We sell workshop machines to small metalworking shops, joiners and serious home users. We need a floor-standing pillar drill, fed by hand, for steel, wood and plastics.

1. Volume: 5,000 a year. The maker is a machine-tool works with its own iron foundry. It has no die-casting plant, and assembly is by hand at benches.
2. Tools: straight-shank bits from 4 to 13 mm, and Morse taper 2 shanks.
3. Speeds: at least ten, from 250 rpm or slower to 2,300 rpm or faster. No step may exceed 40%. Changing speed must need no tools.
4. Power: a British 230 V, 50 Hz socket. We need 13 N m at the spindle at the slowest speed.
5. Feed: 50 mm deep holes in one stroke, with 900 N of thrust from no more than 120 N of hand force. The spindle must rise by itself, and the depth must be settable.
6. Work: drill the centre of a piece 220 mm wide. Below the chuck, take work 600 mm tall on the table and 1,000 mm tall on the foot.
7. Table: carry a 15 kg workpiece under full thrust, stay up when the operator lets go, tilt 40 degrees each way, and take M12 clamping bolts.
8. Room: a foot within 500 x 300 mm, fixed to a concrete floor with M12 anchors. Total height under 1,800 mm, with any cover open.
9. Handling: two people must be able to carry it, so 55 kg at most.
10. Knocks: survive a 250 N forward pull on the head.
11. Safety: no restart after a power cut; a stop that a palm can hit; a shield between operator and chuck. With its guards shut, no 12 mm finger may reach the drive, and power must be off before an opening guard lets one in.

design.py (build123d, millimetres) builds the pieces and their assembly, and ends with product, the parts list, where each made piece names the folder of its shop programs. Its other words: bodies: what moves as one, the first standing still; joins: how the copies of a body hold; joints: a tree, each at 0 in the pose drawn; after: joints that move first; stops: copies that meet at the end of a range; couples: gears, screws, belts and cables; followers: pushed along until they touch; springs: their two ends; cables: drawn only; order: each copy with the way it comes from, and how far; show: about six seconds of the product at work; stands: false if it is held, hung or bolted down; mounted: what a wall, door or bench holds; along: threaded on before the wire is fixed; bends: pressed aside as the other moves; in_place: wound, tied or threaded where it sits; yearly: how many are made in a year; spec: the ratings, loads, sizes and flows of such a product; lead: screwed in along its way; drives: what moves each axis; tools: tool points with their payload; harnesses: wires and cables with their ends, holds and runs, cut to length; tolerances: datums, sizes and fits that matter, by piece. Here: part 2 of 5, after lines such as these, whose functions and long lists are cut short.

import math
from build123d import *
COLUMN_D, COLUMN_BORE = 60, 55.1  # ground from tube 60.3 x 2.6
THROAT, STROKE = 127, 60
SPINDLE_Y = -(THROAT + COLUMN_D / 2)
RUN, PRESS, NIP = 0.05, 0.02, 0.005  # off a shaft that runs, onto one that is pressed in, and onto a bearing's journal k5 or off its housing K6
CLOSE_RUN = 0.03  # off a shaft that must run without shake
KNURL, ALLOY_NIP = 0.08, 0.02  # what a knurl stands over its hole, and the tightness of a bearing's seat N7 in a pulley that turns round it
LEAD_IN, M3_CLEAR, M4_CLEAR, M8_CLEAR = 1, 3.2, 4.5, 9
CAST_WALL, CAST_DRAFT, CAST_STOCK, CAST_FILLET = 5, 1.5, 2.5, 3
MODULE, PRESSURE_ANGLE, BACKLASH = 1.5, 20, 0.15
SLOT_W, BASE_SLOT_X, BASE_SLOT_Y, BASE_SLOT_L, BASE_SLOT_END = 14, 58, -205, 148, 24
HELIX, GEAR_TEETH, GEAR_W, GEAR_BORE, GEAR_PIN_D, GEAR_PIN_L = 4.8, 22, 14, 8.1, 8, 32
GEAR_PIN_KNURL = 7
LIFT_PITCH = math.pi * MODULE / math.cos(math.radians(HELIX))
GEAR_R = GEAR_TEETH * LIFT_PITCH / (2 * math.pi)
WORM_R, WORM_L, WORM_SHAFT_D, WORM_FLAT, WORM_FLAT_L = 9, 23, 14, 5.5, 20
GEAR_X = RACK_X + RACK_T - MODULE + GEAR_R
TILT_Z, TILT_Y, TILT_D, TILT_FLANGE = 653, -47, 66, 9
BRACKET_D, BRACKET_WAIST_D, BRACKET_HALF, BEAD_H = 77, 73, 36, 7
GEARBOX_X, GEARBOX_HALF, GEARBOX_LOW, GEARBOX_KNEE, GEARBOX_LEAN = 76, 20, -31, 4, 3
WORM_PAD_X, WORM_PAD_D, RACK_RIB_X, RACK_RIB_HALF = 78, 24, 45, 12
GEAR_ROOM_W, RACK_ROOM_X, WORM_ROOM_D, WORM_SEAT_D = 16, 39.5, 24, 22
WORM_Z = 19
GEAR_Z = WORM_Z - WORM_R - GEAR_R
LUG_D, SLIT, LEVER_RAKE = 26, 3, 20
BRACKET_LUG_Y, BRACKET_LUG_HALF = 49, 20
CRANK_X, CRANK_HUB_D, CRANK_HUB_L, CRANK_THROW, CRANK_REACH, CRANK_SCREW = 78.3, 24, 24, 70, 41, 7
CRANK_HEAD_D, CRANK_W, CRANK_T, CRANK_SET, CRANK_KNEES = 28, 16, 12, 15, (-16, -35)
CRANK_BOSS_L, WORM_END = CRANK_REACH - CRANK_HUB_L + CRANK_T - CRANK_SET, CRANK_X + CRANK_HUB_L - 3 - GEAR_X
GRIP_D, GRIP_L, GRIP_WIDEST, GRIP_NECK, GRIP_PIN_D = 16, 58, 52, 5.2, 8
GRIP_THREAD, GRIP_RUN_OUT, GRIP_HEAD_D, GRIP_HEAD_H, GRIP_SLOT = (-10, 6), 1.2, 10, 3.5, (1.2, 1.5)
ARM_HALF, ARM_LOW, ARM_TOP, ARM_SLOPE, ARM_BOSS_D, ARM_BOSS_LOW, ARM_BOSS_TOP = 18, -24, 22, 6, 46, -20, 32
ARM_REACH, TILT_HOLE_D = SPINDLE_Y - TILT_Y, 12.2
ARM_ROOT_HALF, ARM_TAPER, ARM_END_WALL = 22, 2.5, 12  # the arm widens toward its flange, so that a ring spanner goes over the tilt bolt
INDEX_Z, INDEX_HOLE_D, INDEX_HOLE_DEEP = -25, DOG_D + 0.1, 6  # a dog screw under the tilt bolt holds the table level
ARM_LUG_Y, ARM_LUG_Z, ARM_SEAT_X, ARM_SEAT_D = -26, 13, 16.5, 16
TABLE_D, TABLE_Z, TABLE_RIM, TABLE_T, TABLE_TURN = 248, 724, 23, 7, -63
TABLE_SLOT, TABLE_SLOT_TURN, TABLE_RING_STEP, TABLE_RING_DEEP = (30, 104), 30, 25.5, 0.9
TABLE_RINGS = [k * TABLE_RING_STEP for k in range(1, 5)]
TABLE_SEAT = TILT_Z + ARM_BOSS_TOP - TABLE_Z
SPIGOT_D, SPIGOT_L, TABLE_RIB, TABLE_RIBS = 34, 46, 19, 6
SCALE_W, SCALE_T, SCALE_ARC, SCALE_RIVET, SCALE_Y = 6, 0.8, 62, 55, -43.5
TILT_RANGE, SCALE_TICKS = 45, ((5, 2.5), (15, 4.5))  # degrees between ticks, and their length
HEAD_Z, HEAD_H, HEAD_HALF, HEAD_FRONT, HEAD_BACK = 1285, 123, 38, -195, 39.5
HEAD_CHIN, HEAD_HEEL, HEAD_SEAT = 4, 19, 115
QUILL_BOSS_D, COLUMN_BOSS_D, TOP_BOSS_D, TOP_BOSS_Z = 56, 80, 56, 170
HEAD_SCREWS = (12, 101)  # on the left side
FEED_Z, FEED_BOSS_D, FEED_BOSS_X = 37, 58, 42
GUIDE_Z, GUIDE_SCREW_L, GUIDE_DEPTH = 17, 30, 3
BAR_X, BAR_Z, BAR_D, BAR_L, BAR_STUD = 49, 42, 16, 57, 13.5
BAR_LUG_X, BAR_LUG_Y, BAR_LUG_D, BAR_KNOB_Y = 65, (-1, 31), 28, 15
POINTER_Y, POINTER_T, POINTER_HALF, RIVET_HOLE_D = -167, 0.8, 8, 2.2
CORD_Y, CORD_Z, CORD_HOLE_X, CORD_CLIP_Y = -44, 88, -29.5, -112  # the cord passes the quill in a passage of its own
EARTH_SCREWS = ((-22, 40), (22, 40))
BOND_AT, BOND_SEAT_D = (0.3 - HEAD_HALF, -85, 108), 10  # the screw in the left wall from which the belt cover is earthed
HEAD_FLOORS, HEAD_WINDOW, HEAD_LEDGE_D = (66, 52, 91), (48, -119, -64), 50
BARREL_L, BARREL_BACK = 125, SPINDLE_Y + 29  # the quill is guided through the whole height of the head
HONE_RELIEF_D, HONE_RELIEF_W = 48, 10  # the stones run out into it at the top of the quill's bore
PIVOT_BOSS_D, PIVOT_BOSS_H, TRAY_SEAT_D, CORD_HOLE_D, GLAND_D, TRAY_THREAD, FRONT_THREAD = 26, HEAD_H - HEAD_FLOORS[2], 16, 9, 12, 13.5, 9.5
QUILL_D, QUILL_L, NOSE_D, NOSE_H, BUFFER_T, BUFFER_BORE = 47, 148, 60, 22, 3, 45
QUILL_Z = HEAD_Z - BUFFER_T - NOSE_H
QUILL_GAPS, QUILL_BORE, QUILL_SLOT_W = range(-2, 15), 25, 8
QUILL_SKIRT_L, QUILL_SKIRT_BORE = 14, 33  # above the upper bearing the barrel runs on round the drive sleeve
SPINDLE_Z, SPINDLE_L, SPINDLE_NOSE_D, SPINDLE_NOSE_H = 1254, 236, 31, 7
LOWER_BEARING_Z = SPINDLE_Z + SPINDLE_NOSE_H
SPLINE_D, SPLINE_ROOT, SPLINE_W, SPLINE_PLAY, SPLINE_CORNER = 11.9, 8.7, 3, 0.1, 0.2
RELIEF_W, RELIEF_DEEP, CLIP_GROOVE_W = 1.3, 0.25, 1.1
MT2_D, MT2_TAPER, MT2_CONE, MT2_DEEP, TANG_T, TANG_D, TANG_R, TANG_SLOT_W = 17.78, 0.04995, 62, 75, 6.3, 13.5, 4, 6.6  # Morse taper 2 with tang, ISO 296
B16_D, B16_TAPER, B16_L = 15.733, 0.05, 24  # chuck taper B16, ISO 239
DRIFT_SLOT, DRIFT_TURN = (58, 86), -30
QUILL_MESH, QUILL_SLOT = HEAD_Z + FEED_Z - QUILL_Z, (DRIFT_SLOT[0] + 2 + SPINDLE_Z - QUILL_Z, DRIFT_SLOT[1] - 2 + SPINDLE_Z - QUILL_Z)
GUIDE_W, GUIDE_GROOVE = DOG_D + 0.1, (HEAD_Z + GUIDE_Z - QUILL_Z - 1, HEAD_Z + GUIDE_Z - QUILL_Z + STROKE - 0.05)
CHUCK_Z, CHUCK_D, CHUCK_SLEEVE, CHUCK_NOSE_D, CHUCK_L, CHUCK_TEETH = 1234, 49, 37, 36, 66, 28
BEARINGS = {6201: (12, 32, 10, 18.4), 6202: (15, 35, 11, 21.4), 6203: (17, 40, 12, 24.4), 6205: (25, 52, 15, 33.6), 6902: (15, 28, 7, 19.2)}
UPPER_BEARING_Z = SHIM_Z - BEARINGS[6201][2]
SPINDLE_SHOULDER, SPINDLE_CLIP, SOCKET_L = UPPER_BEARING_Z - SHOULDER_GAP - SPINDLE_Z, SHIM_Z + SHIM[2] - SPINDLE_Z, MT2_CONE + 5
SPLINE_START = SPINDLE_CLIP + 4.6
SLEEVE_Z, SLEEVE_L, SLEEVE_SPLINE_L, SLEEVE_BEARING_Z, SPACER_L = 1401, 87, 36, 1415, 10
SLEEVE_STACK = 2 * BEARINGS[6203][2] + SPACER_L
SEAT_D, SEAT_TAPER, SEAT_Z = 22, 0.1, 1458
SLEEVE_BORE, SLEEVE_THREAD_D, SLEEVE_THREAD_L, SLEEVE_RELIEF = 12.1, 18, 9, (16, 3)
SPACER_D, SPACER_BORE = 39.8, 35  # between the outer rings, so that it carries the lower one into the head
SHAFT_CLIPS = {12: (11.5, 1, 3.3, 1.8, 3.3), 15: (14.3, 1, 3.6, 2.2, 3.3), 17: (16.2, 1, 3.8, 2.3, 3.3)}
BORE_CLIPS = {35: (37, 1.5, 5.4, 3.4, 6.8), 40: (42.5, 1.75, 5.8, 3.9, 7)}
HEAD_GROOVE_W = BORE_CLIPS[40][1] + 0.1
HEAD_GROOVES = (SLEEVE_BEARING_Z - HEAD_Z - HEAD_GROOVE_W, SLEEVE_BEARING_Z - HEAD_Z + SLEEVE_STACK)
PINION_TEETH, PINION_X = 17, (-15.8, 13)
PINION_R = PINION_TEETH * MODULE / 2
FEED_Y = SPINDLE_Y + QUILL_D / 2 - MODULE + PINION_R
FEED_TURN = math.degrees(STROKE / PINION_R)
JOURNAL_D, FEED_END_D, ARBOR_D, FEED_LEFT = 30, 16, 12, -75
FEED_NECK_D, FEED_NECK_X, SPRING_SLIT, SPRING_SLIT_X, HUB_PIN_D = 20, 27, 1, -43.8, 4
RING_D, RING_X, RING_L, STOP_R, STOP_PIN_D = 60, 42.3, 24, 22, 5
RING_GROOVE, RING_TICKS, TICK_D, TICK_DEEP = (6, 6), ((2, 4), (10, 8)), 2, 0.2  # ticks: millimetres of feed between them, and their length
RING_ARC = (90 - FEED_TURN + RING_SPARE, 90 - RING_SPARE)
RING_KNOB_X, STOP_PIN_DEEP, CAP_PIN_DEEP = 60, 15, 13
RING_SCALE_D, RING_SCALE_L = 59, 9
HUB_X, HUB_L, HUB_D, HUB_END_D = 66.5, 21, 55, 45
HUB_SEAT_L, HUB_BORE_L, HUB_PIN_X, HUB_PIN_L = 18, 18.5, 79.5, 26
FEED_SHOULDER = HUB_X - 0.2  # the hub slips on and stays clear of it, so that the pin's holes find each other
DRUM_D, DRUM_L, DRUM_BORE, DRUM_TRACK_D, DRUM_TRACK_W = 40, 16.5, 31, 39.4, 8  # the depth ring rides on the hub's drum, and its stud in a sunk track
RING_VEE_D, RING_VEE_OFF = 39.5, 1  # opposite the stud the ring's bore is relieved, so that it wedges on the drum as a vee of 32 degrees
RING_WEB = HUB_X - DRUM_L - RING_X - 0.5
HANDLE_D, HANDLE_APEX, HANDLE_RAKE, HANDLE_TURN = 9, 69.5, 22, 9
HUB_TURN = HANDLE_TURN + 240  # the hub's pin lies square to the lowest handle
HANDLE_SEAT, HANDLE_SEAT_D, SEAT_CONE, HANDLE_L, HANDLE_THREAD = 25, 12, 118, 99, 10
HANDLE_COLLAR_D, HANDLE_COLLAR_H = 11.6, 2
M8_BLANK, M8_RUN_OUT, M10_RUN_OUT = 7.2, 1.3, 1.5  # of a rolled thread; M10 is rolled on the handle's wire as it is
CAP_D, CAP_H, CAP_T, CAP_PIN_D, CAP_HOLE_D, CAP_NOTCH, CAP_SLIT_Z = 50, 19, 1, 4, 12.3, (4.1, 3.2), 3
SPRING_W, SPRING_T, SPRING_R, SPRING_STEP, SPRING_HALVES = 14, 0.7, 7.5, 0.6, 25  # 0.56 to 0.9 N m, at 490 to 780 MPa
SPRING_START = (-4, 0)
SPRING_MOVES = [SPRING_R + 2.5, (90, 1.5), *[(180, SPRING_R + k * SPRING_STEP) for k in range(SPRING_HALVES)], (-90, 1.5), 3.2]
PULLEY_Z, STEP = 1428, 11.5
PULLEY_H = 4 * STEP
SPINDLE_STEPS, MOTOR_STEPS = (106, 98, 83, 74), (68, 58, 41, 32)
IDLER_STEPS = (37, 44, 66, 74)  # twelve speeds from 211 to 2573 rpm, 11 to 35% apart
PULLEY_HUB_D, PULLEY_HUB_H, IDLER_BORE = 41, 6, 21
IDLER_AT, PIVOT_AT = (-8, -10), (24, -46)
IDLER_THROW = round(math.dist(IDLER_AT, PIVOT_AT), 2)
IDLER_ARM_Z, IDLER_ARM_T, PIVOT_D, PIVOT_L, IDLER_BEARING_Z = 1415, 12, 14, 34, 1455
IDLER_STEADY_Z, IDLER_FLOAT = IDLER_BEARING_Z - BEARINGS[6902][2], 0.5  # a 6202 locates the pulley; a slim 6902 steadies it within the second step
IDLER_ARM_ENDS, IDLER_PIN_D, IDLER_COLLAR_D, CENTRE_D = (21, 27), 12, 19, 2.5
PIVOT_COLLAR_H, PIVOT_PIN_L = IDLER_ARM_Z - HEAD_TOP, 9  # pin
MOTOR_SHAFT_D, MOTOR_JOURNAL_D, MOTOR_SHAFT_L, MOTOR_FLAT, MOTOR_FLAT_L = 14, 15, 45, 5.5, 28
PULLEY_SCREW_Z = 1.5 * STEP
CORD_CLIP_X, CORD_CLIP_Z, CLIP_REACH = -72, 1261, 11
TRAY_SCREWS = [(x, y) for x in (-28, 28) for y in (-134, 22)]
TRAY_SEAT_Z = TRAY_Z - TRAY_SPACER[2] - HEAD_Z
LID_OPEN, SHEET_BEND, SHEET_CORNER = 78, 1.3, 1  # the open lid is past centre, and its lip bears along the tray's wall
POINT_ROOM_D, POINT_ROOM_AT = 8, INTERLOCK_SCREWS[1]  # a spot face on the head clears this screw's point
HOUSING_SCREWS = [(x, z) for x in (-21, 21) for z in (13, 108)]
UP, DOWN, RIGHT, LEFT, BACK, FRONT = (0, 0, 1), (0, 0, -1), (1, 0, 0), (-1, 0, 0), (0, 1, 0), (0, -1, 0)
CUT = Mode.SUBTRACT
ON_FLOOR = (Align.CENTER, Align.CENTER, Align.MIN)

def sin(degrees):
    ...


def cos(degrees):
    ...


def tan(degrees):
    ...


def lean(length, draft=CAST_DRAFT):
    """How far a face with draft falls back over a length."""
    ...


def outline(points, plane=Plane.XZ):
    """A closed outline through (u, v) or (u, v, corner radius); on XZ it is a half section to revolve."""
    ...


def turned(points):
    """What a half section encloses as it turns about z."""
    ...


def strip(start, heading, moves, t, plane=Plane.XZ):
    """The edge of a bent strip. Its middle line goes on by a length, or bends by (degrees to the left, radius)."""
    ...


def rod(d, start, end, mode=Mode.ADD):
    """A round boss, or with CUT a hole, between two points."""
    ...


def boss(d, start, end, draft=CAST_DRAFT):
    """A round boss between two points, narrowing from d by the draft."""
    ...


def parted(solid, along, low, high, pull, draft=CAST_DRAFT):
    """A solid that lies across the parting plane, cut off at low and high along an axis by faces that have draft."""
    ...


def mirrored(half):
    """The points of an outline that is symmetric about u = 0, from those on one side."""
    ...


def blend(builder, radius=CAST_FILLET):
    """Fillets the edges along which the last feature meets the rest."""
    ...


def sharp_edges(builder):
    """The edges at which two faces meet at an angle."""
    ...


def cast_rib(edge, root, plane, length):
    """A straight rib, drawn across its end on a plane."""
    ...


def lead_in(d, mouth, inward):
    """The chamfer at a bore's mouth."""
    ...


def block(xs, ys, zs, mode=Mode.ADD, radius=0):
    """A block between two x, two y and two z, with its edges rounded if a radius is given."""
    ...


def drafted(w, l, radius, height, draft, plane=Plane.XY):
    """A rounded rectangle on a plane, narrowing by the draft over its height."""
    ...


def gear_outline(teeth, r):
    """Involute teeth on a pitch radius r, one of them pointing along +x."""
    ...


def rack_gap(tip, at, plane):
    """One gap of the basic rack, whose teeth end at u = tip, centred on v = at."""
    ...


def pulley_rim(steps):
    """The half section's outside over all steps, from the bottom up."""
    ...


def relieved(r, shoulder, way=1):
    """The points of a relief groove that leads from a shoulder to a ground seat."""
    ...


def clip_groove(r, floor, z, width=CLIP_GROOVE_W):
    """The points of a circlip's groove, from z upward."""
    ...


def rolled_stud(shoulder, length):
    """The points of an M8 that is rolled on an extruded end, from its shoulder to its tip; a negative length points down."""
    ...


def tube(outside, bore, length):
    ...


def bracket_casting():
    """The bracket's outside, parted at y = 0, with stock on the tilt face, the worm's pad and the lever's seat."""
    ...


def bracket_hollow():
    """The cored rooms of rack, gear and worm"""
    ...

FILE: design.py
def make_table_bracket():
    with BuildPart() as bracket:
        add(bracket_casting())
        add(bracket_hollow(), mode=CUT)
        rod(COLUMN_D, (0, 0, -BRACKET_HALF), (0, 0, BRACKET_HALF), CUT)
        lead_in(COLUMN_D, (0, 0, -BRACKET_HALF), UP)
        # Tilt face, with an M12, the index screw's hole and the scale's two rivets
        rod(2 * TILT_D, (0, TILT_Y, 0), (0, 2 * TILT_Y, 0), CUT)
        rod(12, (0, TILT_Y, 0), (0, 0, 0), CUT)
        rod(INDEX_HOLE_D, (0, TILT_Y, INDEX_Z), (0, TILT_Y + INDEX_HOLE_DEEP, INDEX_Z), CUT)
        for angle in (-SCALE_RIVET, SCALE_RIVET):
            rod(2, *[(radius * sin(angle), SCALE_Y, radius * cos(angle)) for radius in (TILT_D / 2 - 6, TILT_D / 2)], CUT)
        # Worm and gear pin
        rod(BRACKET_D, (WORM_PAD_X, 0, WORM_Z), (2 * WORM_PAD_X, 0, WORM_Z), CUT)
        rod(WORM_SHAFT_D, (0, 0, WORM_Z), (WORM_PAD_X, 0, WORM_Z), CUT)
        rod(WORM_SEAT_D, (0, 0, WORM_Z), (GEAR_X + WORM_L / 2, 0, WORM_Z), CUT)
        rod(GEAR_PIN_D, (GEAR_X, -GEARBOX_HALF, GEAR_Z), (GEAR_X, GEARBOX_HALF, GEAR_Z), CUT)
        # Clamp: the lever's seat, the slit, and an M10 in the far lug
        rod(LUG_D - 2, (-BRACKET_LUG_HALF, BRACKET_LUG_Y, 0), (-BRACKET_D, BRACKET_LUG_Y, 0), CUT)
        block((-SLIT / 2, SLIT / 2), (0, BRACKET_LUG_Y + LUG_D), (-BRACKET_HALF, BRACKET_HALF), CUT)
        rod(11, (0, BRACKET_LUG_Y, 0), (-BRACKET_LUG_HALF, BRACKET_LUG_Y, 0), CUT)
        rod(10, (0, BRACKET_LUG_Y, 0), (BRACKET_D, BRACKET_LUG_Y, 0), CUT)
    return bracket.part


def make_tilt_scale():
    r = TILT_D / 2 + SCALE_T / 2
    with BuildPart() as scale:
        extrude(strip((r * cos(SCALE_ARC), -r * sin(SCALE_ARC)), 90 - SCALE_ARC, [(2 * SCALE_ARC, r)], SCALE_T, Plane.XY), SCALE_W / 2, both=True)
        with PolarLocations(r, 2, -SCALE_RIVET, 2 * SCALE_RIVET, endpoint=True):
            rod(RIVET_HOLE_D, (-2, 0, 0), (2, 0, 0), CUT)
        for step, length in SCALE_TICKS:
            with PolarLocations(r + SCALE_T / 2, 2 * TILT_RANGE // step + 1, -TILT_RANGE, 2 * TILT_RANGE, endpoint=True):
                block((-0.3, 0.3), (-0.1, 0.1), (SCALE_W / 2, SCALE_W / 2 - length), CUT)
    return scale.part


def make_lift_gear():
    twist = math.degrees(GEAR_W * tan(HELIX) / GEAR_R)
    with BuildPart() as gear:
        side = Pos(0, 0, -GEAR_W / 2) * Rot(0, 0, -twist / 2) * gear_outline(GEAR_TEETH, GEAR_R)
        add(Solid.extrude_linear_with_rotation(side, (0, 0, -GEAR_W / 2), (0, 0, GEAR_W), twist))
        Cylinder(GEAR_BORE / 2, GEAR_W, mode=CUT)
    return gear.part


def make_gear_pin():
    r, knurl, neck = (GEAR_PIN_D - PRESS) / 2, (GEAR_PIN_D + KNURL) / 2, GEAR_PIN_KNURL
    with BuildPart() as pin:  # the end that goes in last is knurled
        revolve(outline([(0, 0), (knurl - 0.5, 0), (knurl, 0.5), (knurl, neck - RELIEF_W), *relieved(r, neck - RELIEF_W), (r, GEAR_PIN_L - 0.8), (r - 0.8, GEAR_PIN_L), (0, GEAR_PIN_L)]))
    return pin.part


def make_worm():
    tip, shaft, end = WORM_R + MODULE, (WORM_SHAFT_D - RUN) / 2, WORM_END
    with BuildPart() as groove:
        with BuildLine() as one_turn:
            Helix(LIFT_PITCH, LIFT_PITCH, WORM_R)
        sweep(rack_gap(tip, 0, Plane.XZ), one_turn.wire(), is_frenet=True)
    with BuildPart() as worm:
        Cylinder(tip, WORM_L, rotation=(0, 0, 90))
        for k in range(-3, 3):
            with Locations((0, 0, k * LIFT_PITCH)):
                add(groove.part, mode=CUT)
        revolve(outline([(0, WORM_L / 2), *relieved(shaft, WORM_L / 2), (shaft, end - 0.7), (shaft - 0.7, end), (0, end)]))
        block((-shaft, shaft), (-WORM_FLAT, -shaft), (end - WORM_FLAT_L, end), CUT)  # flat for the crank's screw
    return worm.part


def crank_casting(stock=0):
    """The crank, parted at y = 0, with stock on the hub's back and on the face of the grip's boss."""
    face, back, (high, low), head = CRANK_HUB_L, CRANK_HUB_L - CRANK_T, CRANK_KNEES, CRANK_HEAD_D / 2
    top, end = head + 2, -CRANK_THROW - CRANK_W
    with BuildPart() as crank:
        extrude(outline([(back, top), (face, top), (face, high + 2, 10), (face + CRANK_SET, low + 2, 22), (face + CRANK_SET, end), (back + CRANK_SET, end),
                         (back + CRANK_SET, low - 2, 10), (back, high - 2, 22)]), top, dir=BACK, taper=CAST_DRAFT)
        with BuildSketch(Plane.YZ) as front:
            Circle(head)
            SlotCenterPoint((0, -CRANK_THROW / 2), (0, 0), CRANK_W)
            fillet(front.vertices().filter_by_position(Axis.Y, -head, -1), 25)
        extrude(amount=CRANK_REACH, mode=Mode.INTERSECT)
        fillet(sharp_edges(crank).filter_by_position(Axis.Y, 0.1, top), 1.5)
        mirror(about=Plane.XZ)
        add(parted(Solid.make_cylinder(CRANK_HUB_D / 2, face, Plane((back + 1, 0, 0), z_dir=LEFT)), RIGHT, -stock - 0.5, face, BACK))
        add(parted(boss(CRANK_W - 3, (face + CRANK_SET - 1, 0, -CRANK_THROW), (CRANK_REACH + 5, 0, -CRANK_THROW)), RIGHT, 0, CRANK_REACH + stock + 0.5, BACK))
    return crank.part


def make_crank():
    with BuildPart() as crank:
        add(crank_casting())
        rod(2 * CRANK_HUB_D, (0, 0, 0), (-5, 0, 0), CUT)
        rod(2 * CRANK_W, (CRANK_REACH, 0, -CRANK_THROW), (CRANK_REACH + 5, 0, -CRANK_THROW), CUT)
        rod(WORM_SHAFT_D, (0, 0, 0), (CRANK_HUB_L, 0, 0), CUT)
        rod(6, (CRANK_SCREW, 0, 0), (CRANK_SCREW, CRANK_HUB_D, 0), CUT)  # M6
        rod(6, (0, 0, -CRANK_THROW), (CRANK_REACH, 0, -CRANK_THROW), CUT)  # M6
    return crank.part


def make_grip_pin():
    r, head, end, (slot_w, slot_deep) = GRIP_PIN_D / 2 - 0.1, GRIP_HEAD_D / 2, GRIP_NECK + GRIP_L, GRIP_SLOT
    (tip, last), neck = GRIP_THREAD, GRIP_THREAD[1] + GRIP_RUN_OUT
    with BuildPart() as pin:  # M6 at the tip
        revolve(outline([(0, tip), (2.4, tip), (3, tip + 0.6), (3, last), (2.7, last), (2.7, neck), (r, neck + 2), (r, end - GRIP_HEAD_H),
                         (head, end - GRIP_HEAD_H), (head, end, 1), (0, end)]))
        block((-head, head), (-slot_w / 2, slot_w / 2), (end - slot_deep, end), CUT)
    return pin.part


def make_grip():
    seat, room = GRIP_L - GRIP_HEAD_H - 0.5, GRIP_HEAD_D / 2 + 0.3
    with BuildPart() as grip:
        revolve(outline([(GRIP_PIN_D / 2, 0), (6.5, 0, 1), (GRIP_D / 2, GRIP_WIDEST), (GRIP_D / 2 - 0.4, GRIP_L, 1.5), (room + 0.1, GRIP_L), (room, seat),
                         (GRIP_PIN_D / 2 + 0.5, seat)]))
    return grip.part


def arm_casting():
    """The arm's outside, parted at x = 0, with stock on the tilt face, under the table's hub and on the lever's seat."""
    y, top = ARM_REACH, ARM_BOSS_TOP + CAST_STOCK + 1
    with BuildPart() as lugs:
        for reach in (ARM_HALF, -ARM_HALF):
            add(drafted(LUG_D + 20, LUG_D, LUG_D / 2 - 0.1, reach, CAST_DRAFT, Plane((0, y + ARM_LUG_Y + 10, ARM_LUG_Z), x_dir=BACK, z_dir=RIGHT)))
        fillet(lugs.faces().filter_by(Axis.X).edges(), 3.5)
    with BuildPart() as body:
        extrude(outline([(-1, ARM_LOW), (-1, ARM_TOP), (y, ARM_TOP), (y, ARM_LOW - y * tan(ARM_SLOPE))], Plane.YZ), ARM_ROOT_HALF, taper=CAST_DRAFT)
        split(bisect_by=Plane((ARM_ROOT_HALF, 0, 0), z_dir=(-1, tan(ARM_TAPER), 0)))
        fillet(body.faces().sort_by(Axis.X)[-1].edges().sort_by(SortBy.LENGTH)[2:], 3)
        add(parted(Solid.make_cylinder(TILT_D / 2, 4 * TILT_FLANGE, Plane((0, TILT_FLANGE, 0), x_dir=LEFT, z_dir=FRONT)), BACK, -TILT_FLANGE, CAST_STOCK + 1, RIGHT))
        add(parted(Solid.make_cylinder(ARM_BOSS_D / 2, 2 * top, Plane((0, y, ARM_BOSS_LOW - 1), x_dir=LEFT)), UP, ARM_BOSS_LOW, top, RIGHT))
        split(bisect_by=Plane.YZ)
        fillet(sharp_edges(body).filter_by(lambda edge: 0.1 < edge.bounding_box().max.X < ARM_ROOT_HALF), CAST_FILLET)
        mirror(about=Plane.YZ)
        add(lugs.part)
        blend(body, 2)
    return body.part


def arm_hollow():
    """The channel under the arm, in which the tilt bolt lies"""
    front, low, half = ARM_REACH + ARM_BOSS_D / 2 + CAST_FILLET + 1, ARM_LOW - 4, ARM_ROOT_HALF - CAST_WALL + 0.5
    with BuildPart() as hollow:
        extrude(outline(mirrored([(half + lean(y, ARM_TAPER), y) for y in (front, -ARM_END_WALL)]), Plane.XY.offset(low)), ARM_TOP - CAST_WALL - low)
        fillet(hollow.edges().filter_by_position(Axis.Z, low + 1, ARM_TOP), 2.5)
    return hollow.part


def make_table_arm():
    y, lug_y = ARM_REACH, ARM_REACH + ARM_LUG_Y
    with BuildPart() as arm:
        add(arm_casting())
        add(arm_hollow(), mode=CUT)
        rod(2 * TILT_D, (0, 0, 0), (0, 5, 0), CUT)
        rod(TILT_HOLE_D, (0, 0, 0), (0, -ARM_END_WALL, 0), CUT)
        rod(8, (0, 0, INDEX_Z), (0, -ARM_END_WALL - 1, INDEX_Z), CUT)  # M8
        extrude(outline([(0, TILT_D / 2 - 0.5), (1, TILT_D / 2 + 0.5), (-1, TILT_D / 2 + 0.5)]), TILT_FLANGE, mode=CUT)  # the mark that the scale is read by
        rod(2 * ARM_BOSS_D, (0, y, ARM_BOSS_TOP), (0, y, ARM_BOSS_TOP + 5), CUT)
        rod(SPIGOT_D, (0, y, ARM_BOSS_LOW), (0, y, ARM_BOSS_TOP), CUT)
        lead_in(SPIGOT_D, (0, y, ARM_BOSS_TOP), DOWN)
        block((-SLIT / 2, SLIT / 2), (y, lug_y - LUG_D), (ARM_BOSS_LOW, ARM_BOSS_TOP), CUT)
        rod(ARM_SEAT_D, (ARM_SEAT_X, lug_y, ARM_LUG_Z), (ARM_BOSS_D, lug_y, ARM_LUG_Z), CUT)
        rod(M8_CLEAR, (0, lug_y, ARM_LUG_Z), (ARM_HALF, lug_y, ARM_LUG_Z), CUT)
        rod(8, (0, lug_y, ARM_LUG_Z), (-ARM_HALF, lug_y, ARM_LUG_Z), CUT)  # M8
    return arm.part


def table_casting():
    """The table as it is cast, face down, with stock on its top, rim, seat and spigot."""
    r, hub, stock = TABLE_D / 2, ARM_BOSS_D / 2, CAST_STOCK
    spigot, end = SPIGOT_D / 2 + stock, TABLE_SEAT - SPIGOT_L - stock
    with BuildPart() as table:
        revolve(outline([(0, stock), (r + stock + lean(TABLE_RIM + stock), stock), (r + stock, -TABLE_RIM), (r - CAST_WALL, -TABLE_RIM, 1), (r - CAST_WALL - 1, -TABLE_T, 4),
                         (hub + 1, -TABLE_T, 4), (hub, TABLE_SEAT - stock), (spigot + lean(SPIGOT_L), TABLE_SEAT - stock, 2), (spigot, end), (0, end)], Plane.YZ))
        with PolarLocations(0, TABLE_RIBS):
            add(cast_rib(-TABLE_RIB, 1 - TABLE_T, Plane.YZ.offset(hub - 2), r - hub - 1))
        blend(table, 2.5)
        for turn in (-TABLE_SLOT_TURN, TABLE_SLOT_TURN):
            with PolarLocations(sum(TABLE_SLOT) / 2, 2, turn):
                add(drafted(TABLE_SLOT[1] - TABLE_SLOT[0] + 0.6, SLOT_W + 0.6, SLOT_W / 2, TABLE_T + stock + 3, CAST_DRAFT, Plane.XY.offset(-TABLE_T - 3)), mode=CUT)
    return table.part


def make_table():
    r, spigot, end = TABLE_D / 2, (SPIGOT_D - CLOSE_RUN) / 2, TABLE_SEAT - SPIGOT_L
    with BuildPart() as table:
        add(table_casting())
        revolve(outline([(0, 0), (r - 1, 0), (r, -1), (r, TABLE_SEAT), (spigot, TABLE_SEAT, 0.4), (spigot, end + 1), (spigot - 1, end), (0, end)]), mode=Mode.INTERSECT)
        for ring in TABLE_RINGS:
            revolve(outline([(ring - TABLE_RING_DEEP, 0), (ring + TABLE_RING_DEEP, 0), (ring, -TABLE_RING_DEEP)]), mode=CUT)
    return table.part


# ---- Head

def head_body():
    """The head's outside, parted at x = 0, with stock on the front and on the ends of the quill's, sleeve's and feed shaft's bosses."""
    sy, stock, lug_r, wide = SPINDLE_Y, CAST_STOCK + lean(HEAD_HALF), BAR_LUG_D / 2, 2 * HEAD_HALF
    front, top, chin, proud = HEAD_FRONT - stock, HEAD_H + stock - 1, HEAD_CHIN - 2, FEED_BOSS_X + CAST_STOCK - HEAD_HALF
    barrel = lambda d, y, low, high: parted(Solid.make_cylinder(d / 2, high - low + 2, Plane((0, y, low - 1), x_dir=LEFT)), UP, low, high, RIGHT)
    with BuildPart() as lug:
        root = lug_r + lean(BAR_LUG_X - HEAD_HALF)
        extrude(outline([(HEAD_HALF - 1, BAR_Z - root), (BAR_LUG_X, BAR_Z - lug_r, 10), (BAR_LUG_X, BAR_Z + lug_r, 10), (HEAD_HALF - 1, BAR_Z + root)]), HEAD_BACK, both=True)
        add(parted(lug.part, BACK, BAR_LUG_Y[0] - lean(BAR_X), BAR_LUG_Y[1] + lean(BAR_X), RIGHT), mode=Mode.REPLACE)
        fillet(sharp_edges(lug).filter_by_position(Axis.X, HEAD_HALF + 1, wide), 3)
    with BuildPart() as body:
        extrude(outline([(front, chin), (FEED_Y + 26, chin, 20), (FEED_Y + 52, HEAD_HEEL, 20), (wide, HEAD_HEEL), (wide, top), (front, top)], Plane.YZ), wide, taper=CAST_DRAFT)
        add([barrel(TOP_BOSS_D, sy, HEAD_H - 8, TOP_BOSS_Z + stock), barrel(QUILL_BOSS_D, sy, -stock, HEAD_CHIN + 8), barrel(COLUMN_BOSS_D, 0, 0, HEAD_HEEL + 5)])
        split(bisect_by=Plane.YZ)
        fillet(sharp_edges(body).filter_by(lambda edge: 1 < edge.bounding_box().max.X < BAR_X).filter_by_position(Axis.Z, chin, top), 2.5)
        extrude(outline([(0, 2 * front), (HEAD_HALF, 2 * front), (HEAD_HALF, HEAD_BACK - lean(HEAD_HALF)), (0, HEAD_BACK)], Plane.XY), 2 * TOP_BOSS_Z, both=True, mode=Mode.INTERSECT)
        fillet(sharp_edges(body).filter_by_position(Axis.X, 1, wide).filter_by_position(Axis.Y, HEAD_FRONT + 1, wide).filter_by_position(Axis.Z, chin, top), 2.5)
        add(lug.part)
        blend(body)
        mirror(about=Plane.YZ)
        for side in (-1, 1):
            with BuildSketch(Plane((side * (HEAD_HALF - 1), FEED_Y, FEED_Z), x_dir=FRONT, z_dir=(side, 0, 0))):
                Circle(FEED_BOSS_D / 2)
            extrude(amount=proud + 1, taper=2 * CAST_DRAFT)
            blend(body, 2.2)
    return body.part


def head_hollow():
    """The cored inside, open below and above, which leaves seats for quill, pinion, column and idler"""
    inner, (pinion, low, high), (window_w, window_front, window_back) = HEAD_HALF - CAST_WALL, HEAD_FLOORS, HEAD_WINDOW
    middle, back, roof = -COLUMN_D / 2 - 6, HEAD_BACK - 6, HEAD_H - 3.5
    (x, y), r = PIVOT_AT, PIVOT_BOSS_D / 2
    with BuildPart() as pivot_boss:
        extrude(outline([(x - r, y - r, r - 0.5), (HEAD_HALF, y - r), (HEAD_HALF, 0), (x - r, 0)], Plane.XY.offset(high)), HEAD_H)
    with BuildPart() as hollow:
        extrude(outline([(BARREL_BACK, pinion, 4), (FEED_Y + 21, FEED_Z + 10, 8), (FEED_Y + 21, -5), (middle, -5), (middle, low, 4), (back, low, 4), (back, high, 4),
                         (middle, high), (middle, roof), (BARREL_BACK, roof, 3.5)], Plane.YZ), inner, both=True)
        add(pivot_boss.part, mode=CUT)
        fillet(sharp_edges(hollow).filter_by_position(Axis.Z, 0, HEAD_H), 2.5)
        add(drafted(window_w, window_back - window_front, 8, 2 * CAST_WALL, 0, Plane((0, (window_front + window_back) / 2, roof - 2))))
    return hollow.part

def make_head():
    half, inner, sy = HEAD_HALF, HEAD_HALF - CAST_WALL, SPINDLE_Y
    with BuildPart() as head:
        add(head_body())
        add(head_hollow(), mode=CUT)
        # Machined faces: the front, the ends of the bosses, and the seats of the tray and the idler's arm
        block((-half, half), (HEAD_FRONT, HEAD_FRONT - 5), (0, HEAD_H + 5), CUT)
        for side in (-1, 1):
            block((side * FEED_BOSS_X, side * BAR_X), (HEAD_FRONT, FEED_Y + FEED_BOSS_D), (0, HEAD_H), CUT)
        rod(2 * QUILL_BOSS_D, (0, sy, 0), (0, sy, -5), CUT)
        rod(2 * TOP_BOSS_D, (0, sy, TOP_BOSS_Z), (0, sy, TOP_BOSS_Z + 5), CUT)
        for d, (x, y), z in ((PIVOT_BOSS_D, PIVOT_AT, HEAD_H), (POINT_ROOM_D, POINT_ROOM_AT, HEAD_H), *[(TRAY_SEAT_D, at, TRAY_SEAT_Z) for at in TRAY_SCREWS]):
            rod(d, (x, y, z), (x, y, TOP_BOSS_Z), CUT)
        # Column seat, with two M8
        rod(COLUMN_D, (0, 0, 0), (0, 0, HEAD_SEAT), CUT)
        add(boss(COLUMN_D + 4 * LEAD_IN, (0, 0, 0), (0, 0, 3 * LEAD_IN), 45), mode=CUT)
        rod(HEAD_LEDGE_D, (0, 0, 0), (0, 0, TOP_BOSS_Z), CUT)
        for z in HEAD_SCREWS:
            rod(8, (0, 0, z), (-COLUMN_BOSS_D, 0, z), CUT)
        # Quill bore, and in line with it the seat of two 6203 between circlips
        rod(QUILL_D, (0, sy, 0), (0, sy, BARREL_L), CUT)
        rod(HONE_RELIEF_D, (0, sy, BARREL_L - HONE_RELIEF_W), (0, sy, BARREL_L), CUT)
        lead_in(QUILL_D, (0, sy, 0), UP)
        rod(BEARINGS[6203][1] - NIP, (0, sy, 0), (0, sy, TOP_BOSS_Z), CUT)
        lead_in(BEARINGS[6203][1], (0, sy, TOP_BOSS_Z), DOWN)
        for z in HEAD_GROOVES:
            rod(BORE_CLIPS[40][0], (0, sy, z), (0, sy, z + HEAD_GROOVE_W), CUT)
        rod(8, (0, sy, GUIDE_Z), (-half, sy, GUIDE_Z), CUT)  # M8
        # Feed shaft, its stop pin, the spring cap's pin, and the pointer's rivet
        with Locations((0, FEED_Y, FEED_Z)):
            rod(JOURNAL_D, (PINION_X[0] - 0.2, 0, 0), (FEED_BOSS_X, 0, 0), CUT)
            rod(FEED_END_D, (-FEED_BOSS_X, 0, 0), (0, 0, 0), CUT)
            rod(STOP_PIN_D, (FEED_BOSS_X - STOP_PIN_DEEP, 0, -STOP_R), (FEED_BOSS_X, 0, -STOP_R), CUT)
            rod(CAP_PIN_D, (CAP_PIN_DEEP - FEED_BOSS_X, 0, -CAP_D / 2), (-FEED_BOSS_X, 0, -CAP_D / 2), CUT)
        rod(2, (half - 6, POINTER_Y, FEED_Z), (half, POINTER_Y, FEED_Z), CUT)
        for side in (-1, 1):  # slide bars, each with an M8
            rod(BAR_D, (side * BAR_X, BAR_LUG_Y[0] - 2, BAR_Z), (side * BAR_X, BAR_LUG_Y[1] + 2, BAR_Z), CUT)
            rod(8, (side * BAR_X, BAR_KNOB_Y, BAR_Z), (side * BAR_LUG_X, BAR_KNOB_Y, BAR_Z), CUT)
        rod(PIVOT_D, (*PIVOT_AT, HEAD_H - PIVOT_BOSS_H), (*PIVOT_AT, HEAD_H), CUT)
        for x, y in TRAY_SCREWS:  # M6
            rod(6, (x, y, HEAD_H - TRAY_THREAD), (x, y, HEAD_H), CUT)
            rod(5, (x, y, HEAD_H - TRAY_THREAD - 2), (x, y, HEAD_H), CUT)
        for x, z in (*HOUSING_SCREWS, *EARTH_SCREWS):  # M4
            rod(4, (x, HEAD_FRONT, z), (x, HEAD_FRONT + FRONT_THREAD, z), CUT)
            rod(3.3, (x, HEAD_FRONT, z), (x, HEAD_FRONT + FRONT_THREAD + 1.5, z), CUT)
        rod(BOND_SEAT_D, BOND_AT, (-half, *BOND_AT[1:]), CUT)
        rod(4, BOND_AT, (-inner, *BOND_AT[1:]), CUT)  # M4
        rod(GLAND_D, (-half, CORD_Y, CORD_Z), (-inner, CORD_Y, CORD_Z), CUT)  # M12 x 1.5
        rod(M4_CLEAR, *[(x, CORD_CLIP_Y, CORD_Z + CLIP_REACH) for x in (-half, -inner)], CUT)
        rod(CORD_HOLE_D, (CORD_HOLE_X, HEAD_FRONT, CORD_Z), (CORD_HOLE_X, BARREL_BACK + CAST_FILLET, CORD_Z), CUT)
        lead_in(CORD_HOLE_D, (CORD_HOLE_X, HEAD_FRONT, CORD_Z), BACK)
    return head.part


# ---- Quill and spindle

def quill_blank():
    """The quill as it is turned."""
    r, nose, lower, upper = (QUILL_D - CLOSE_RUN) / 2, NOSE_D / 2, BEARINGS[6205], BEARINGS[6201]
    seat, large, small, bore = LOWER_BEARING_Z + lower[2] - QUILL_Z, (lower[1] - NIP) / 2, (upper[1] - NIP) / 2, QUILL_BORE / 2
    skirt, mouth, ledge = QUILL_SKIRT_BORE / 2, QUILL_L - QUILL_SKIRT_L, UPPER_BEARING_Z - QUILL_Z
    with BuildPart() as blank:
        revolve(outline([(large + 0.5, 0), (nose - 0.5, 0), (nose, 0.5), (nose, NOSE_H - 0.5), (nose - 0.5, NOSE_H), *relieved(r, NOSE_H), (r, QUILL_L - 1), (r - 1, QUILL_L),
                         (skirt, QUILL_L), (skirt, mouth + 1), (small, mouth), (small, ledge), (bore, ledge), (bore, seat + 2), (21, seat + 2), (21, seat), (large, seat), (large, 0.5)]))
    return blank.part


def make_quill():
    with BuildPart() as quill:
        add(quill_blank())
        extrude([rack_gap(QUILL_D / 2, QUILL_MESH + k * math.pi * MODULE, Plane.YZ) for k in QUILL_GAPS], QUILL_D, both=True, mode=CUT)
        with BuildSketch(Plane.YZ.offset(GUIDE_DEPTH - QUILL_D / 2)):  # guide groove; its upper end stops the stroke
            SlotCenterPoint((0, sum(GUIDE_GROOVE) / 2), (0, GUIDE_GROOVE[1]), GUIDE_W)
        extrude(amount=-GUIDE_DEPTH, mode=CUT)
        with BuildSketch(Plane.YZ.rotated((0, 0, DRIFT_TURN))):  # for the drift
            SlotCenterPoint((0, sum(QUILL_SLOT) / 2), (0, QUILL_SLOT[1]), QUILL_SLOT_W)
        extrude(amount=QUILL_D, both=True, mode=CUT)
    return quill.part


def make_quill_buffer():
    return tube(QUILL_BOSS_D, BUFFER_BORE, BUFFER_T)


def spline_outline():
    """The sleeve's bore, with four keys."""
    with BuildSketch() as spline:
        Circle(SPLINE_D / 2)
        with PolarLocations(SPLINE_ROOT / 2, 4):
            Rectangle(SPLINE_D, SPLINE_W - SPLINE_PLAY, align=(Align.MIN, Align.CENTER), mode=CUT)
        fillet([corner for corner in spline.vertices() if math.hypot(corner.X, corner.Y) < SPLINE_D / 2 - 0.1], SPLINE_CORNER)
    return spline.face()


def spindle_blank():
    """The spindle as it is turned."""
    nose, lower, upper, spline = SPINDLE_NOSE_D / 2, BEARINGS[6205], BEARINGS[6201], (SPLINE_D - SPLINE_PLAY) / 2
    large, small, seat_end, land = (lower[0] + NIP) / 2, (upper[0] + NIP) / 2, SPINDLE_NOSE_H + lower[2], SPINDLE_CLIP + 2.4
    with BuildPart() as blank:
        revolve(outline([(MT2_D / 2, 0), (nose - 1, 0), (nose, 1), (nose, SPINDLE_NOSE_H), *relieved(large, SPINDLE_NOSE_H), (large, seat_end), (large - 1, seat_end + 1.5),
                         (large - 1, DRIFT_SLOT[1] + 8), (8, DRIFT_SLOT[1] + 14), (8, SPINDLE_SHOULDER), *relieved(small, SPINDLE_SHOULDER),
                         *clip_groove(small, SHAFT_CLIPS[12][0] / 2, SPINDLE_CLIP), (small, land), (spline, land + 0.6), (spline, SPINDLE_L - 0.7), (spline - 0.7, SPINDLE_L),
                         (0, SPINDLE_L), (0, SOCKET_L), ((MT2_D - MT2_TAPER * SOCKET_L) / 2, SOCKET_L)]))
    return blank.part


def make_spindle():
    with BuildPart() as keyway:
        with BuildSketch(Plane.YZ.offset(SPLINE_ROOT / 2 - SPLINE_PLAY)):
            SlotCenterPoint((0, SPINDLE_L), (0, SPLINE_START), SPLINE_W)
        extrude(amount=SPLINE_W)
    with BuildPart() as spindle:
        add(spindle_blank())
        with PolarLocations(0, 4):
            add(keyway.part, mode=CUT)
        with BuildSketch(Plane.YZ):  # takes the tang and the drift
            with Locations((0, sum(DRIFT_SLOT) / 2)):
                SlotOverall(DRIFT_SLOT[1] - DRIFT_SLOT[0], TANG_SLOT_W, rotation=90)
        extrude(amount=SPINDLE_NOSE_D, both=True, mode=CUT)
    return spindle.part


def arbor_profile():
    """From the chuck's end to the tang's: taper B16, neck, Morse taper 2."""
    back, tang = CHUCK_Z - SPINDLE_Z, TANG_D / 2
    shank = lambda z: ((MT2_D + PRESS - MT2_TAPER * z) / 2, z)
    nose = lambda z: ((B16_D + PRESS - B16_TAPER * (back - z)) / 2, z)
    return [(nose(back - B16_L)[0] - 0.7, back - B16_L), nose(back - B16_L + 0.7), nose(back + 4), (7.5, back + 5.5), (7.5, -7), shank(-5), shank(MT2_CONE - 3),
            (tang, MT2_CONE - 2), (tang, MT2_DEEP - 1), (tang - 1, MT2_DEEP)]


def make_arbor():
    profile = arbor_profile()
    with BuildPart() as arbor:
        revolve(outline([(0, profile[0][1]), *profile, (0, MT2_DEEP)]))
        for side in (-1, 1):
            flat = [(side * TANG_T / 2, MT2_DEEP), (side * TANG_T / 2, MT2_CONE - 3, TANG_R), (side * MT2_D, MT2_CONE - 3), (side * MT2_D, MT2_DEEP)]
            extrude(outline(flat, Plane.YZ), MT2_D, both=True, mode=CUT)
    return arbor.part


def make_drive_sleeve():
    r, low, big, major = (BEARINGS[6203][0] + NIP) / 2, SLEEVE_BEARING_Z - SLEEVE_Z, (SEAT_D + PRESS) / 2, SLEEVE_THREAD_D / 2
    seat, thread, (relief_d, relief_w) = SEAT_Z - SLEEVE_Z, SLEEVE_L - SLEEVE_THREAD_L, SLEEVE_RELIEF
    with BuildPart() as sleeve:
        revolve(outline([(0, 0), (r - RELIEF_DEEP, 0), (r - RELIEF_DEEP, low - 5), (r, low - 4), *clip_groove(r, SHAFT_CLIPS[17][0] / 2, low - CLIP_GROOVE_W),
                         *relieved(r, low + SLEEVE_STACK, -1)[::-1],
                         (big, low + SLEEVE_STACK), (big, seat), (big - SEAT_TAPER * (thread - relief_w - seat) / 2, thread - relief_w),
                         (relief_d / 2, thread - relief_w), (relief_d / 2, thread),
                         (major, thread), (major, SLEEVE_L - 0.8), (major - 0.8, SLEEVE_L),  # M18 x 1.5, left-hand; its nut is tightened to 40 N m
                         (SLEEVE_BORE / 2, SLEEVE_L), (SLEEVE_BORE / 2, SLEEVE_SPLINE_L), (0, SLEEVE_SPLINE_L)]))
        extrude(spline_outline(), SLEEVE_SPLINE_L, mode=CUT)
    return sleeve.part


def make_bearing_spacer():
    return tube(SPACER_D, SPACER_BORE, SPACER_L)


# ---- Feed

def feed_shaft_blank():
    """The feed shaft as it is turned: M12 x 1.5, bearing, pinion, neck, journal, and the hub's seat."""
    end, journal, arbor, neck, tip = (FEED_END_D - RUN) / 2, (JOURNAL_D - RUN) / 2, ARBOR_D / 2, FEED_NECK_D / 2, PINION_R + MODULE
    seat, right = (FEED_END_D - CLOSE_RUN) / 2, HUB_X + HUB_SEAT_L
    with BuildPart() as blank:
        revolve(outline([(0, FEED_LEFT), (arbor - 1, FEED_LEFT), (arbor, FEED_LEFT + 1), (arbor, -FEED_BOSS_X - 1), (end - 0.5, -FEED_BOSS_X - 1), (end, -FEED_BOSS_X - 0.5),
                         (end, PINION_X[0]), (tip, PINION_X[0]), (tip, PINION_X[1]), (neck, PINION_X[1]), (neck, FEED_NECK_X), (tip, FEED_NECK_X),
                         (journal, FEED_NECK_X + journal - tip), (journal, FEED_SHOULDER), (seat, FEED_SHOULDER), (seat, right - 0.5), (seat - 0.5, right), (0, right)]))
    return blank.part


def make_feed_shaft():
    across = Vector(sin(HUB_TURN), -cos(HUB_TURN)) * JOURNAL_D
    with BuildPart() as shaft:
        add(feed_shaft_blank())
        rod(JOURNAL_D, (0, 0, PINION_X[0]), (0, 0, PINION_X[1]), CUT)
        extrude(Pos(0, 0, PINION_X[0]) * gear_outline(PINION_TEETH, PINION_R), PINION_X[1] - PINION_X[0], dir=UP)
        block((-ARBOR_D, ARBOR_D), (-SPRING_SLIT / 2, SPRING_SLIT / 2), (FEED_LEFT, SPRING_SLIT_X), CUT)  # takes the spring's inner end
        rod(HUB_PIN_D, Vector(0, 0, HUB_PIN_X) - across, Vector(0, 0, HUB_PIN_X) + across, CUT)
    return shaft.part


def on_spoke(s, turn=0):
    """The point of the hub that lies so far out along a handle's axis."""
    return s * cos(HANDLE_RAKE) * cos(turn), s * cos(HANDLE_RAKE) * sin(turn), HANDLE_APEX - HUB_X + s * sin(HANDLE_RAKE)


def seat_rise(d):
    """How far the cone on which a handle seats has risen at this diameter."""
    return (d - HANDLE_D) / 2 / tan(SEAT_CONE / 2)


def hub_blank():
    bore, drum = FEED_END_D / 2, (DRUM_D - RUN) / 2
    track = clip_groove(drum, DRUM_TRACK_D / 2, RING_KNOB_X - HUB_X - DRUM_TRACK_W / 2, DRUM_TRACK_W)
    with BuildPart() as blank:
        revolve(outline([(bore + 0.5, 0), (DRUM_BORE / 2, 0), (DRUM_BORE / 2, -DRUM_L), (drum - 0.5, -DRUM_L), (drum, 0.5 - DRUM_L), *track, (drum, 0),
                         (HUB_D / 2 - 0.5, 0), (HUB_D / 2, 0.5), (HUB_D / 2, 4, 1), (HUB_END_D / 2, HUB_L, 1.5), (0, HUB_L), (0, HUB_BORE_L), (bore, HUB_BORE_L), (bore, 0.5)]))
    return blank.part


def make_feed_hub():
    with BuildPart() as hub:
        add(hub_blank())
        with PolarLocations(0, 3):  # M10 under a cone seat
            rod(10, on_spoke(HANDLE_SEAT - HANDLE_THREAD - 1), on_spoke(HUB_D), CUT)
            rod(8.5, on_spoke(HANDLE_SEAT - HANDLE_THREAD - 3.4), on_spoke(HUB_D), CUT)
            rod(HANDLE_SEAT_D, on_spoke(HANDLE_SEAT + seat_rise(HANDLE_SEAT_D)), on_spoke(HUB_D), CUT)
            add(boss(HANDLE_SEAT_D, on_spoke(HANDLE_SEAT + seat_rise(HANDLE_SEAT_D)), on_spoke(HANDLE_SEAT), SEAT_CONE / 2), mode=CUT)
        rod(HUB_PIN_D, (0, -HUB_D, HUB_PIN_X - HUB_X), (0, HUB_D, HUB_PIN_X - HUB_X), CUT)  # right through, so that a punch drives the pin out
    return hub.part


def handle_collar():
    """The points of the upset collar by which a handle seats in the hub."""
    r, collar = HANDLE_D / 2, HANDLE_COLLAR_D / 2
    return [(r, 0), (collar, seat_rise(HANDLE_COLLAR_D)), (collar, HANDLE_COLLAR_H), (r, HANDLE_COLLAR_H + collar - r)]


def make_feed_handle():
    r, tip = HANDLE_D / 2, -HANDLE_THREAD
    with BuildPart() as handle:  # M10 in the hub, M8 in the knob
        revolve(outline([(0, tip), (4.1, tip), (5, tip + 0.9), (5, -M10_RUN_OUT), (r, -M10_RUN_OUT), *handle_collar(), (r, HANDLE_L), *rolled_stud(HANDLE_L, HANDLE_THREAD)]))
    return handle.part


def ring_blank():
    r, band, bore, seat = RING_D / 2, RING_SCALE_D / 2, DRUM_BORE / 2, DRUM_D / 2
    with BuildPart() as blank:
        revolve(outline([(bore, 0.5), (bore + 0.5, 0), (band - 0.5, 0), (band, 0.5), (band, RING_SCALE_L), (r, RING_SCALE_L + r - band), (r, RING_L, 1.5), (seat, RING_L),
                         (seat, RING_WEB), (bore, RING_WEB)]))
    return blank.part


def make_depth_ring():
    with BuildPart() as ring:
        add(ring_blank())
        with BuildSketch():  # the stop pin runs in this groove
            SlotArc(Edge.make_circle(STOP_R, start_angle=RING_ARC[0], end_angle=RING_ARC[1]), RING_GROOVE[0])
        extrude(amount=RING_GROOVE[1], mode=CUT)
        rod(RING_VEE_D, (0, -RING_VEE_OFF, RING_WEB), (0, -RING_VEE_OFF, RING_L), CUT)
        rod(8, (0, 0, RING_KNOB_X - RING_X), (0, RING_D, RING_KNOB_X - RING_X), CUT)  # M8
        for step, length in RING_TICKS:
            with PolarLocations((RING_SCALE_D + TICK_D) / 2 - TICK_DEEP, STROKE // step + 1, -FEED_TURN, FEED_TURN, endpoint=True):
                Cylinder(TICK_D / 2, length, align=ON_FLOOR, mode=CUT)
    return ring.part


def pointer_outline():
    half, tip = POINTER_HALF, FEED_Y - RING_D / 2 - POINTER_Y - 1.5
    return [(-half, -half, SHEET_CORNER), (half, -half, SHEET_CORNER), (tip, 0, 0.5), (half, half, SHEET_CORNER), (-half, half, SHEET_CORNER)]


def make_pointer():
    with BuildPart() as pointer:
        extrude(outline(pointer_outline(), Plane.XY), POINTER_T)
        Cylinder(RIVET_HOLE_D / 2, 2 * POINTER_T, mode=CUT)
    return pointer.part


def make_return_spring():
    with BuildPart() as spring:
        extrude(strip(SPRING_START, 0, SPRING_MOVES, SPRING_T, Plane.XY), SPRING_W)
    return spring.part


def cap_skin(inset, height=CAP_H):
    """What lies within the cap's outer face, or so far under it."""
    return turned([(0, inset), (CAP_D / 2 - inset, inset, 3 - inset), (CAP_D / 2 - inset, height), (0, height)])


def make_spring_cap():
    r, (notch_w, notch_deep) = CAP_D / 2, CAP_NOTCH
    with BuildPart() as cap:
        add(cap_skin(0))
        add(cap_skin(CAP_T), mode=CUT)
        Cylinder(CAP_HOLE_D / 2, 2 * CAP_T, mode=CUT)
        with PolarLocations(r, 4):  # notches that set the preload
            block((-3, 3), (-notch_w / 2, notch_w / 2), (CAP_H - notch_deep, CAP_H), CUT)
        block((-r - 1, 3 - r), (-SPRING_SLIT / 2, SPRING_SLIT / 2), (CAP_SLIT_Z, CAP_H), CUT)  # takes the spring's outer end
    return cap.part


# ---- Belt drive

def pulley_hollow():
    """The cast hollow under the spindle's pulley, from its hub to its rim"""
    return [(17, SEAT_Z - PULLEY_Z), (18, 34, 2), (30, 34, 3), (33, 20, 3), (40, 14, 3), (43, 0)]


def make_spindle_pulley():
    top, seat = PULLEY_H + PULLEY_HUB_H, SEAT_Z - PULLEY_Z
    with BuildPart() as pulley:
        revolve(outline([*pulley_rim(SPINDLE_STEPS), (PULLEY_HUB_D / 2, PULLEY_H), (PULLEY_HUB_D / 2, top), ((SEAT_D - SEAT_TAPER * (top - seat)) / 2, top), (SEAT_D / 2, seat),
                         *pulley_hollow()]))
    return pulley.part


def make_idler_pulley():
    seat, bore, (groove, t, *_) = IDLER_BEARING_Z - PULLEY_Z, (BEARINGS[6202][1] - ALLOY_NIP) / 2, BORE_CLIPS[35]
    clip = clip_groove(bore, groove / 2, seat + BEARINGS[6202][2], t + 0.1)
    small, floor = (BEARINGS[6902][1] - ALLOY_NIP) / 2, IDLER_STEADY_Z - IDLER_FLOAT - PULLEY_Z
    with BuildPart() as pulley:
        revolve(outline([(IDLER_BORE / 2, 0), *pulley_rim(IDLER_STEPS), (bore + 0.5, PULLEY_H), (bore, PULLEY_H - 0.5), *clip[::-1], (bore, seat), (small + 0.5, seat),
                         (small, seat - 0.5), (small, floor), (IDLER_BORE / 2, floor)]))
    return pulley.part


def make_motor_pulley():
    r = MOTOR_SHAFT_D / 2
    with BuildPart() as pulley:
        revolve(outline([(r, 0), *pulley_rim(MOTOR_STEPS), (r, PULLEY_H)]))
        rod(6, (0, 0, PULLEY_SCREW_Z), (MOTOR_STEPS[0], 0, PULLEY_SCREW_Z), CUT)  # M6
    return pulley.part


def idler_arm_casting(stock=0):
    """The arm, parted at its underside, where it has stock."""
    small, large = [d / 2 + lean(stock, 2 * CAST_DRAFT) for d in IDLER_ARM_ENDS]
    flank = math.degrees(math.asin((large - small) / IDLER_THROW))
    with BuildPart() as arm:
        with BuildSketch(Plane.XY.offset(-stock)):
            add(outline([(x - r * sin(flank), side * r * cos(flank)) for x, r, side in ((0, small, -1), (IDLER_THROW, large, -1), (IDLER_THROW, large, 1), (0, small, 1))], Plane.XY))
            Circle(small)
            with Locations((IDLER_THROW, 0)):
                Circle(large)
        extrude(amount=IDLER_ARM_T + stock, taper=2 * CAST_DRAFT)
        fillet(arm.edges().group_by(Axis.Z)[-1], 2)
    return arm.part


def make_idler_arm():
    with BuildPart() as arm:
        add(idler_arm_casting())
        for x, deep in ((0, PIVOT_PIN_L + 0.5), (IDLER_THROW, IDLER_ARM_T)):
            rod(IDLER_PIN_D, (x, 0, 0), (x, 0, deep), CUT)
    return arm.part


def pivot_profile():
    r, collar, pin, top = (PIVOT_D - RUN) / 2, PIVOT_BOSS_D / 2 - 0.5, (IDLER_PIN_D + KNURL) / 2, PIVOT_COLLAR_H + PIVOT_PIN_L
    return [(0, -PIVOT_L), (r - 1, -PIVOT_L), (r, 1 - PIVOT_L), (r, 0), (collar, 0), (collar, PIVOT_COLLAR_H - 0.5), (collar - 0.5, PIVOT_COLLAR_H), (pin, PIVOT_COLLAR_H),
            (pin, top - 0.5), (pin - 0.5, top), (0, top)]


def make_idler_pivot():
    with BuildPart() as pivot:
        revolve(outline(pivot_profile()))
    return pivot.part


def make_idler_shaft():
    r, pin, seat = (BEARINGS[6202][0] + NIP) / 2, (IDLER_PIN_D + KNURL) / 2, IDLER_STEADY_Z - IDLER_ARM_Z
    clip = IDLER_BEARING_Z + BEARINGS[6202][2] - IDLER_ARM_Z
    with BuildPart() as shaft:
        revolve(outline([(0, 0), (pin - 0.5, 0), (pin, 0.5), (pin, IDLER_ARM_T), (IDLER_COLLAR_D / 2, IDLER_ARM_T), (IDLER_COLLAR_D / 2, seat), (r, seat),
                         *clip_groove(r, SHAFT_CLIPS[15][0] / 2, clip), (r, clip + 2.5), (r - 0.5, clip + 3), (CENTRE_D / 2, clip + 3), (0, clip + 3 - CENTRE_D / 2 / tan(30))]))
    return shaft.part
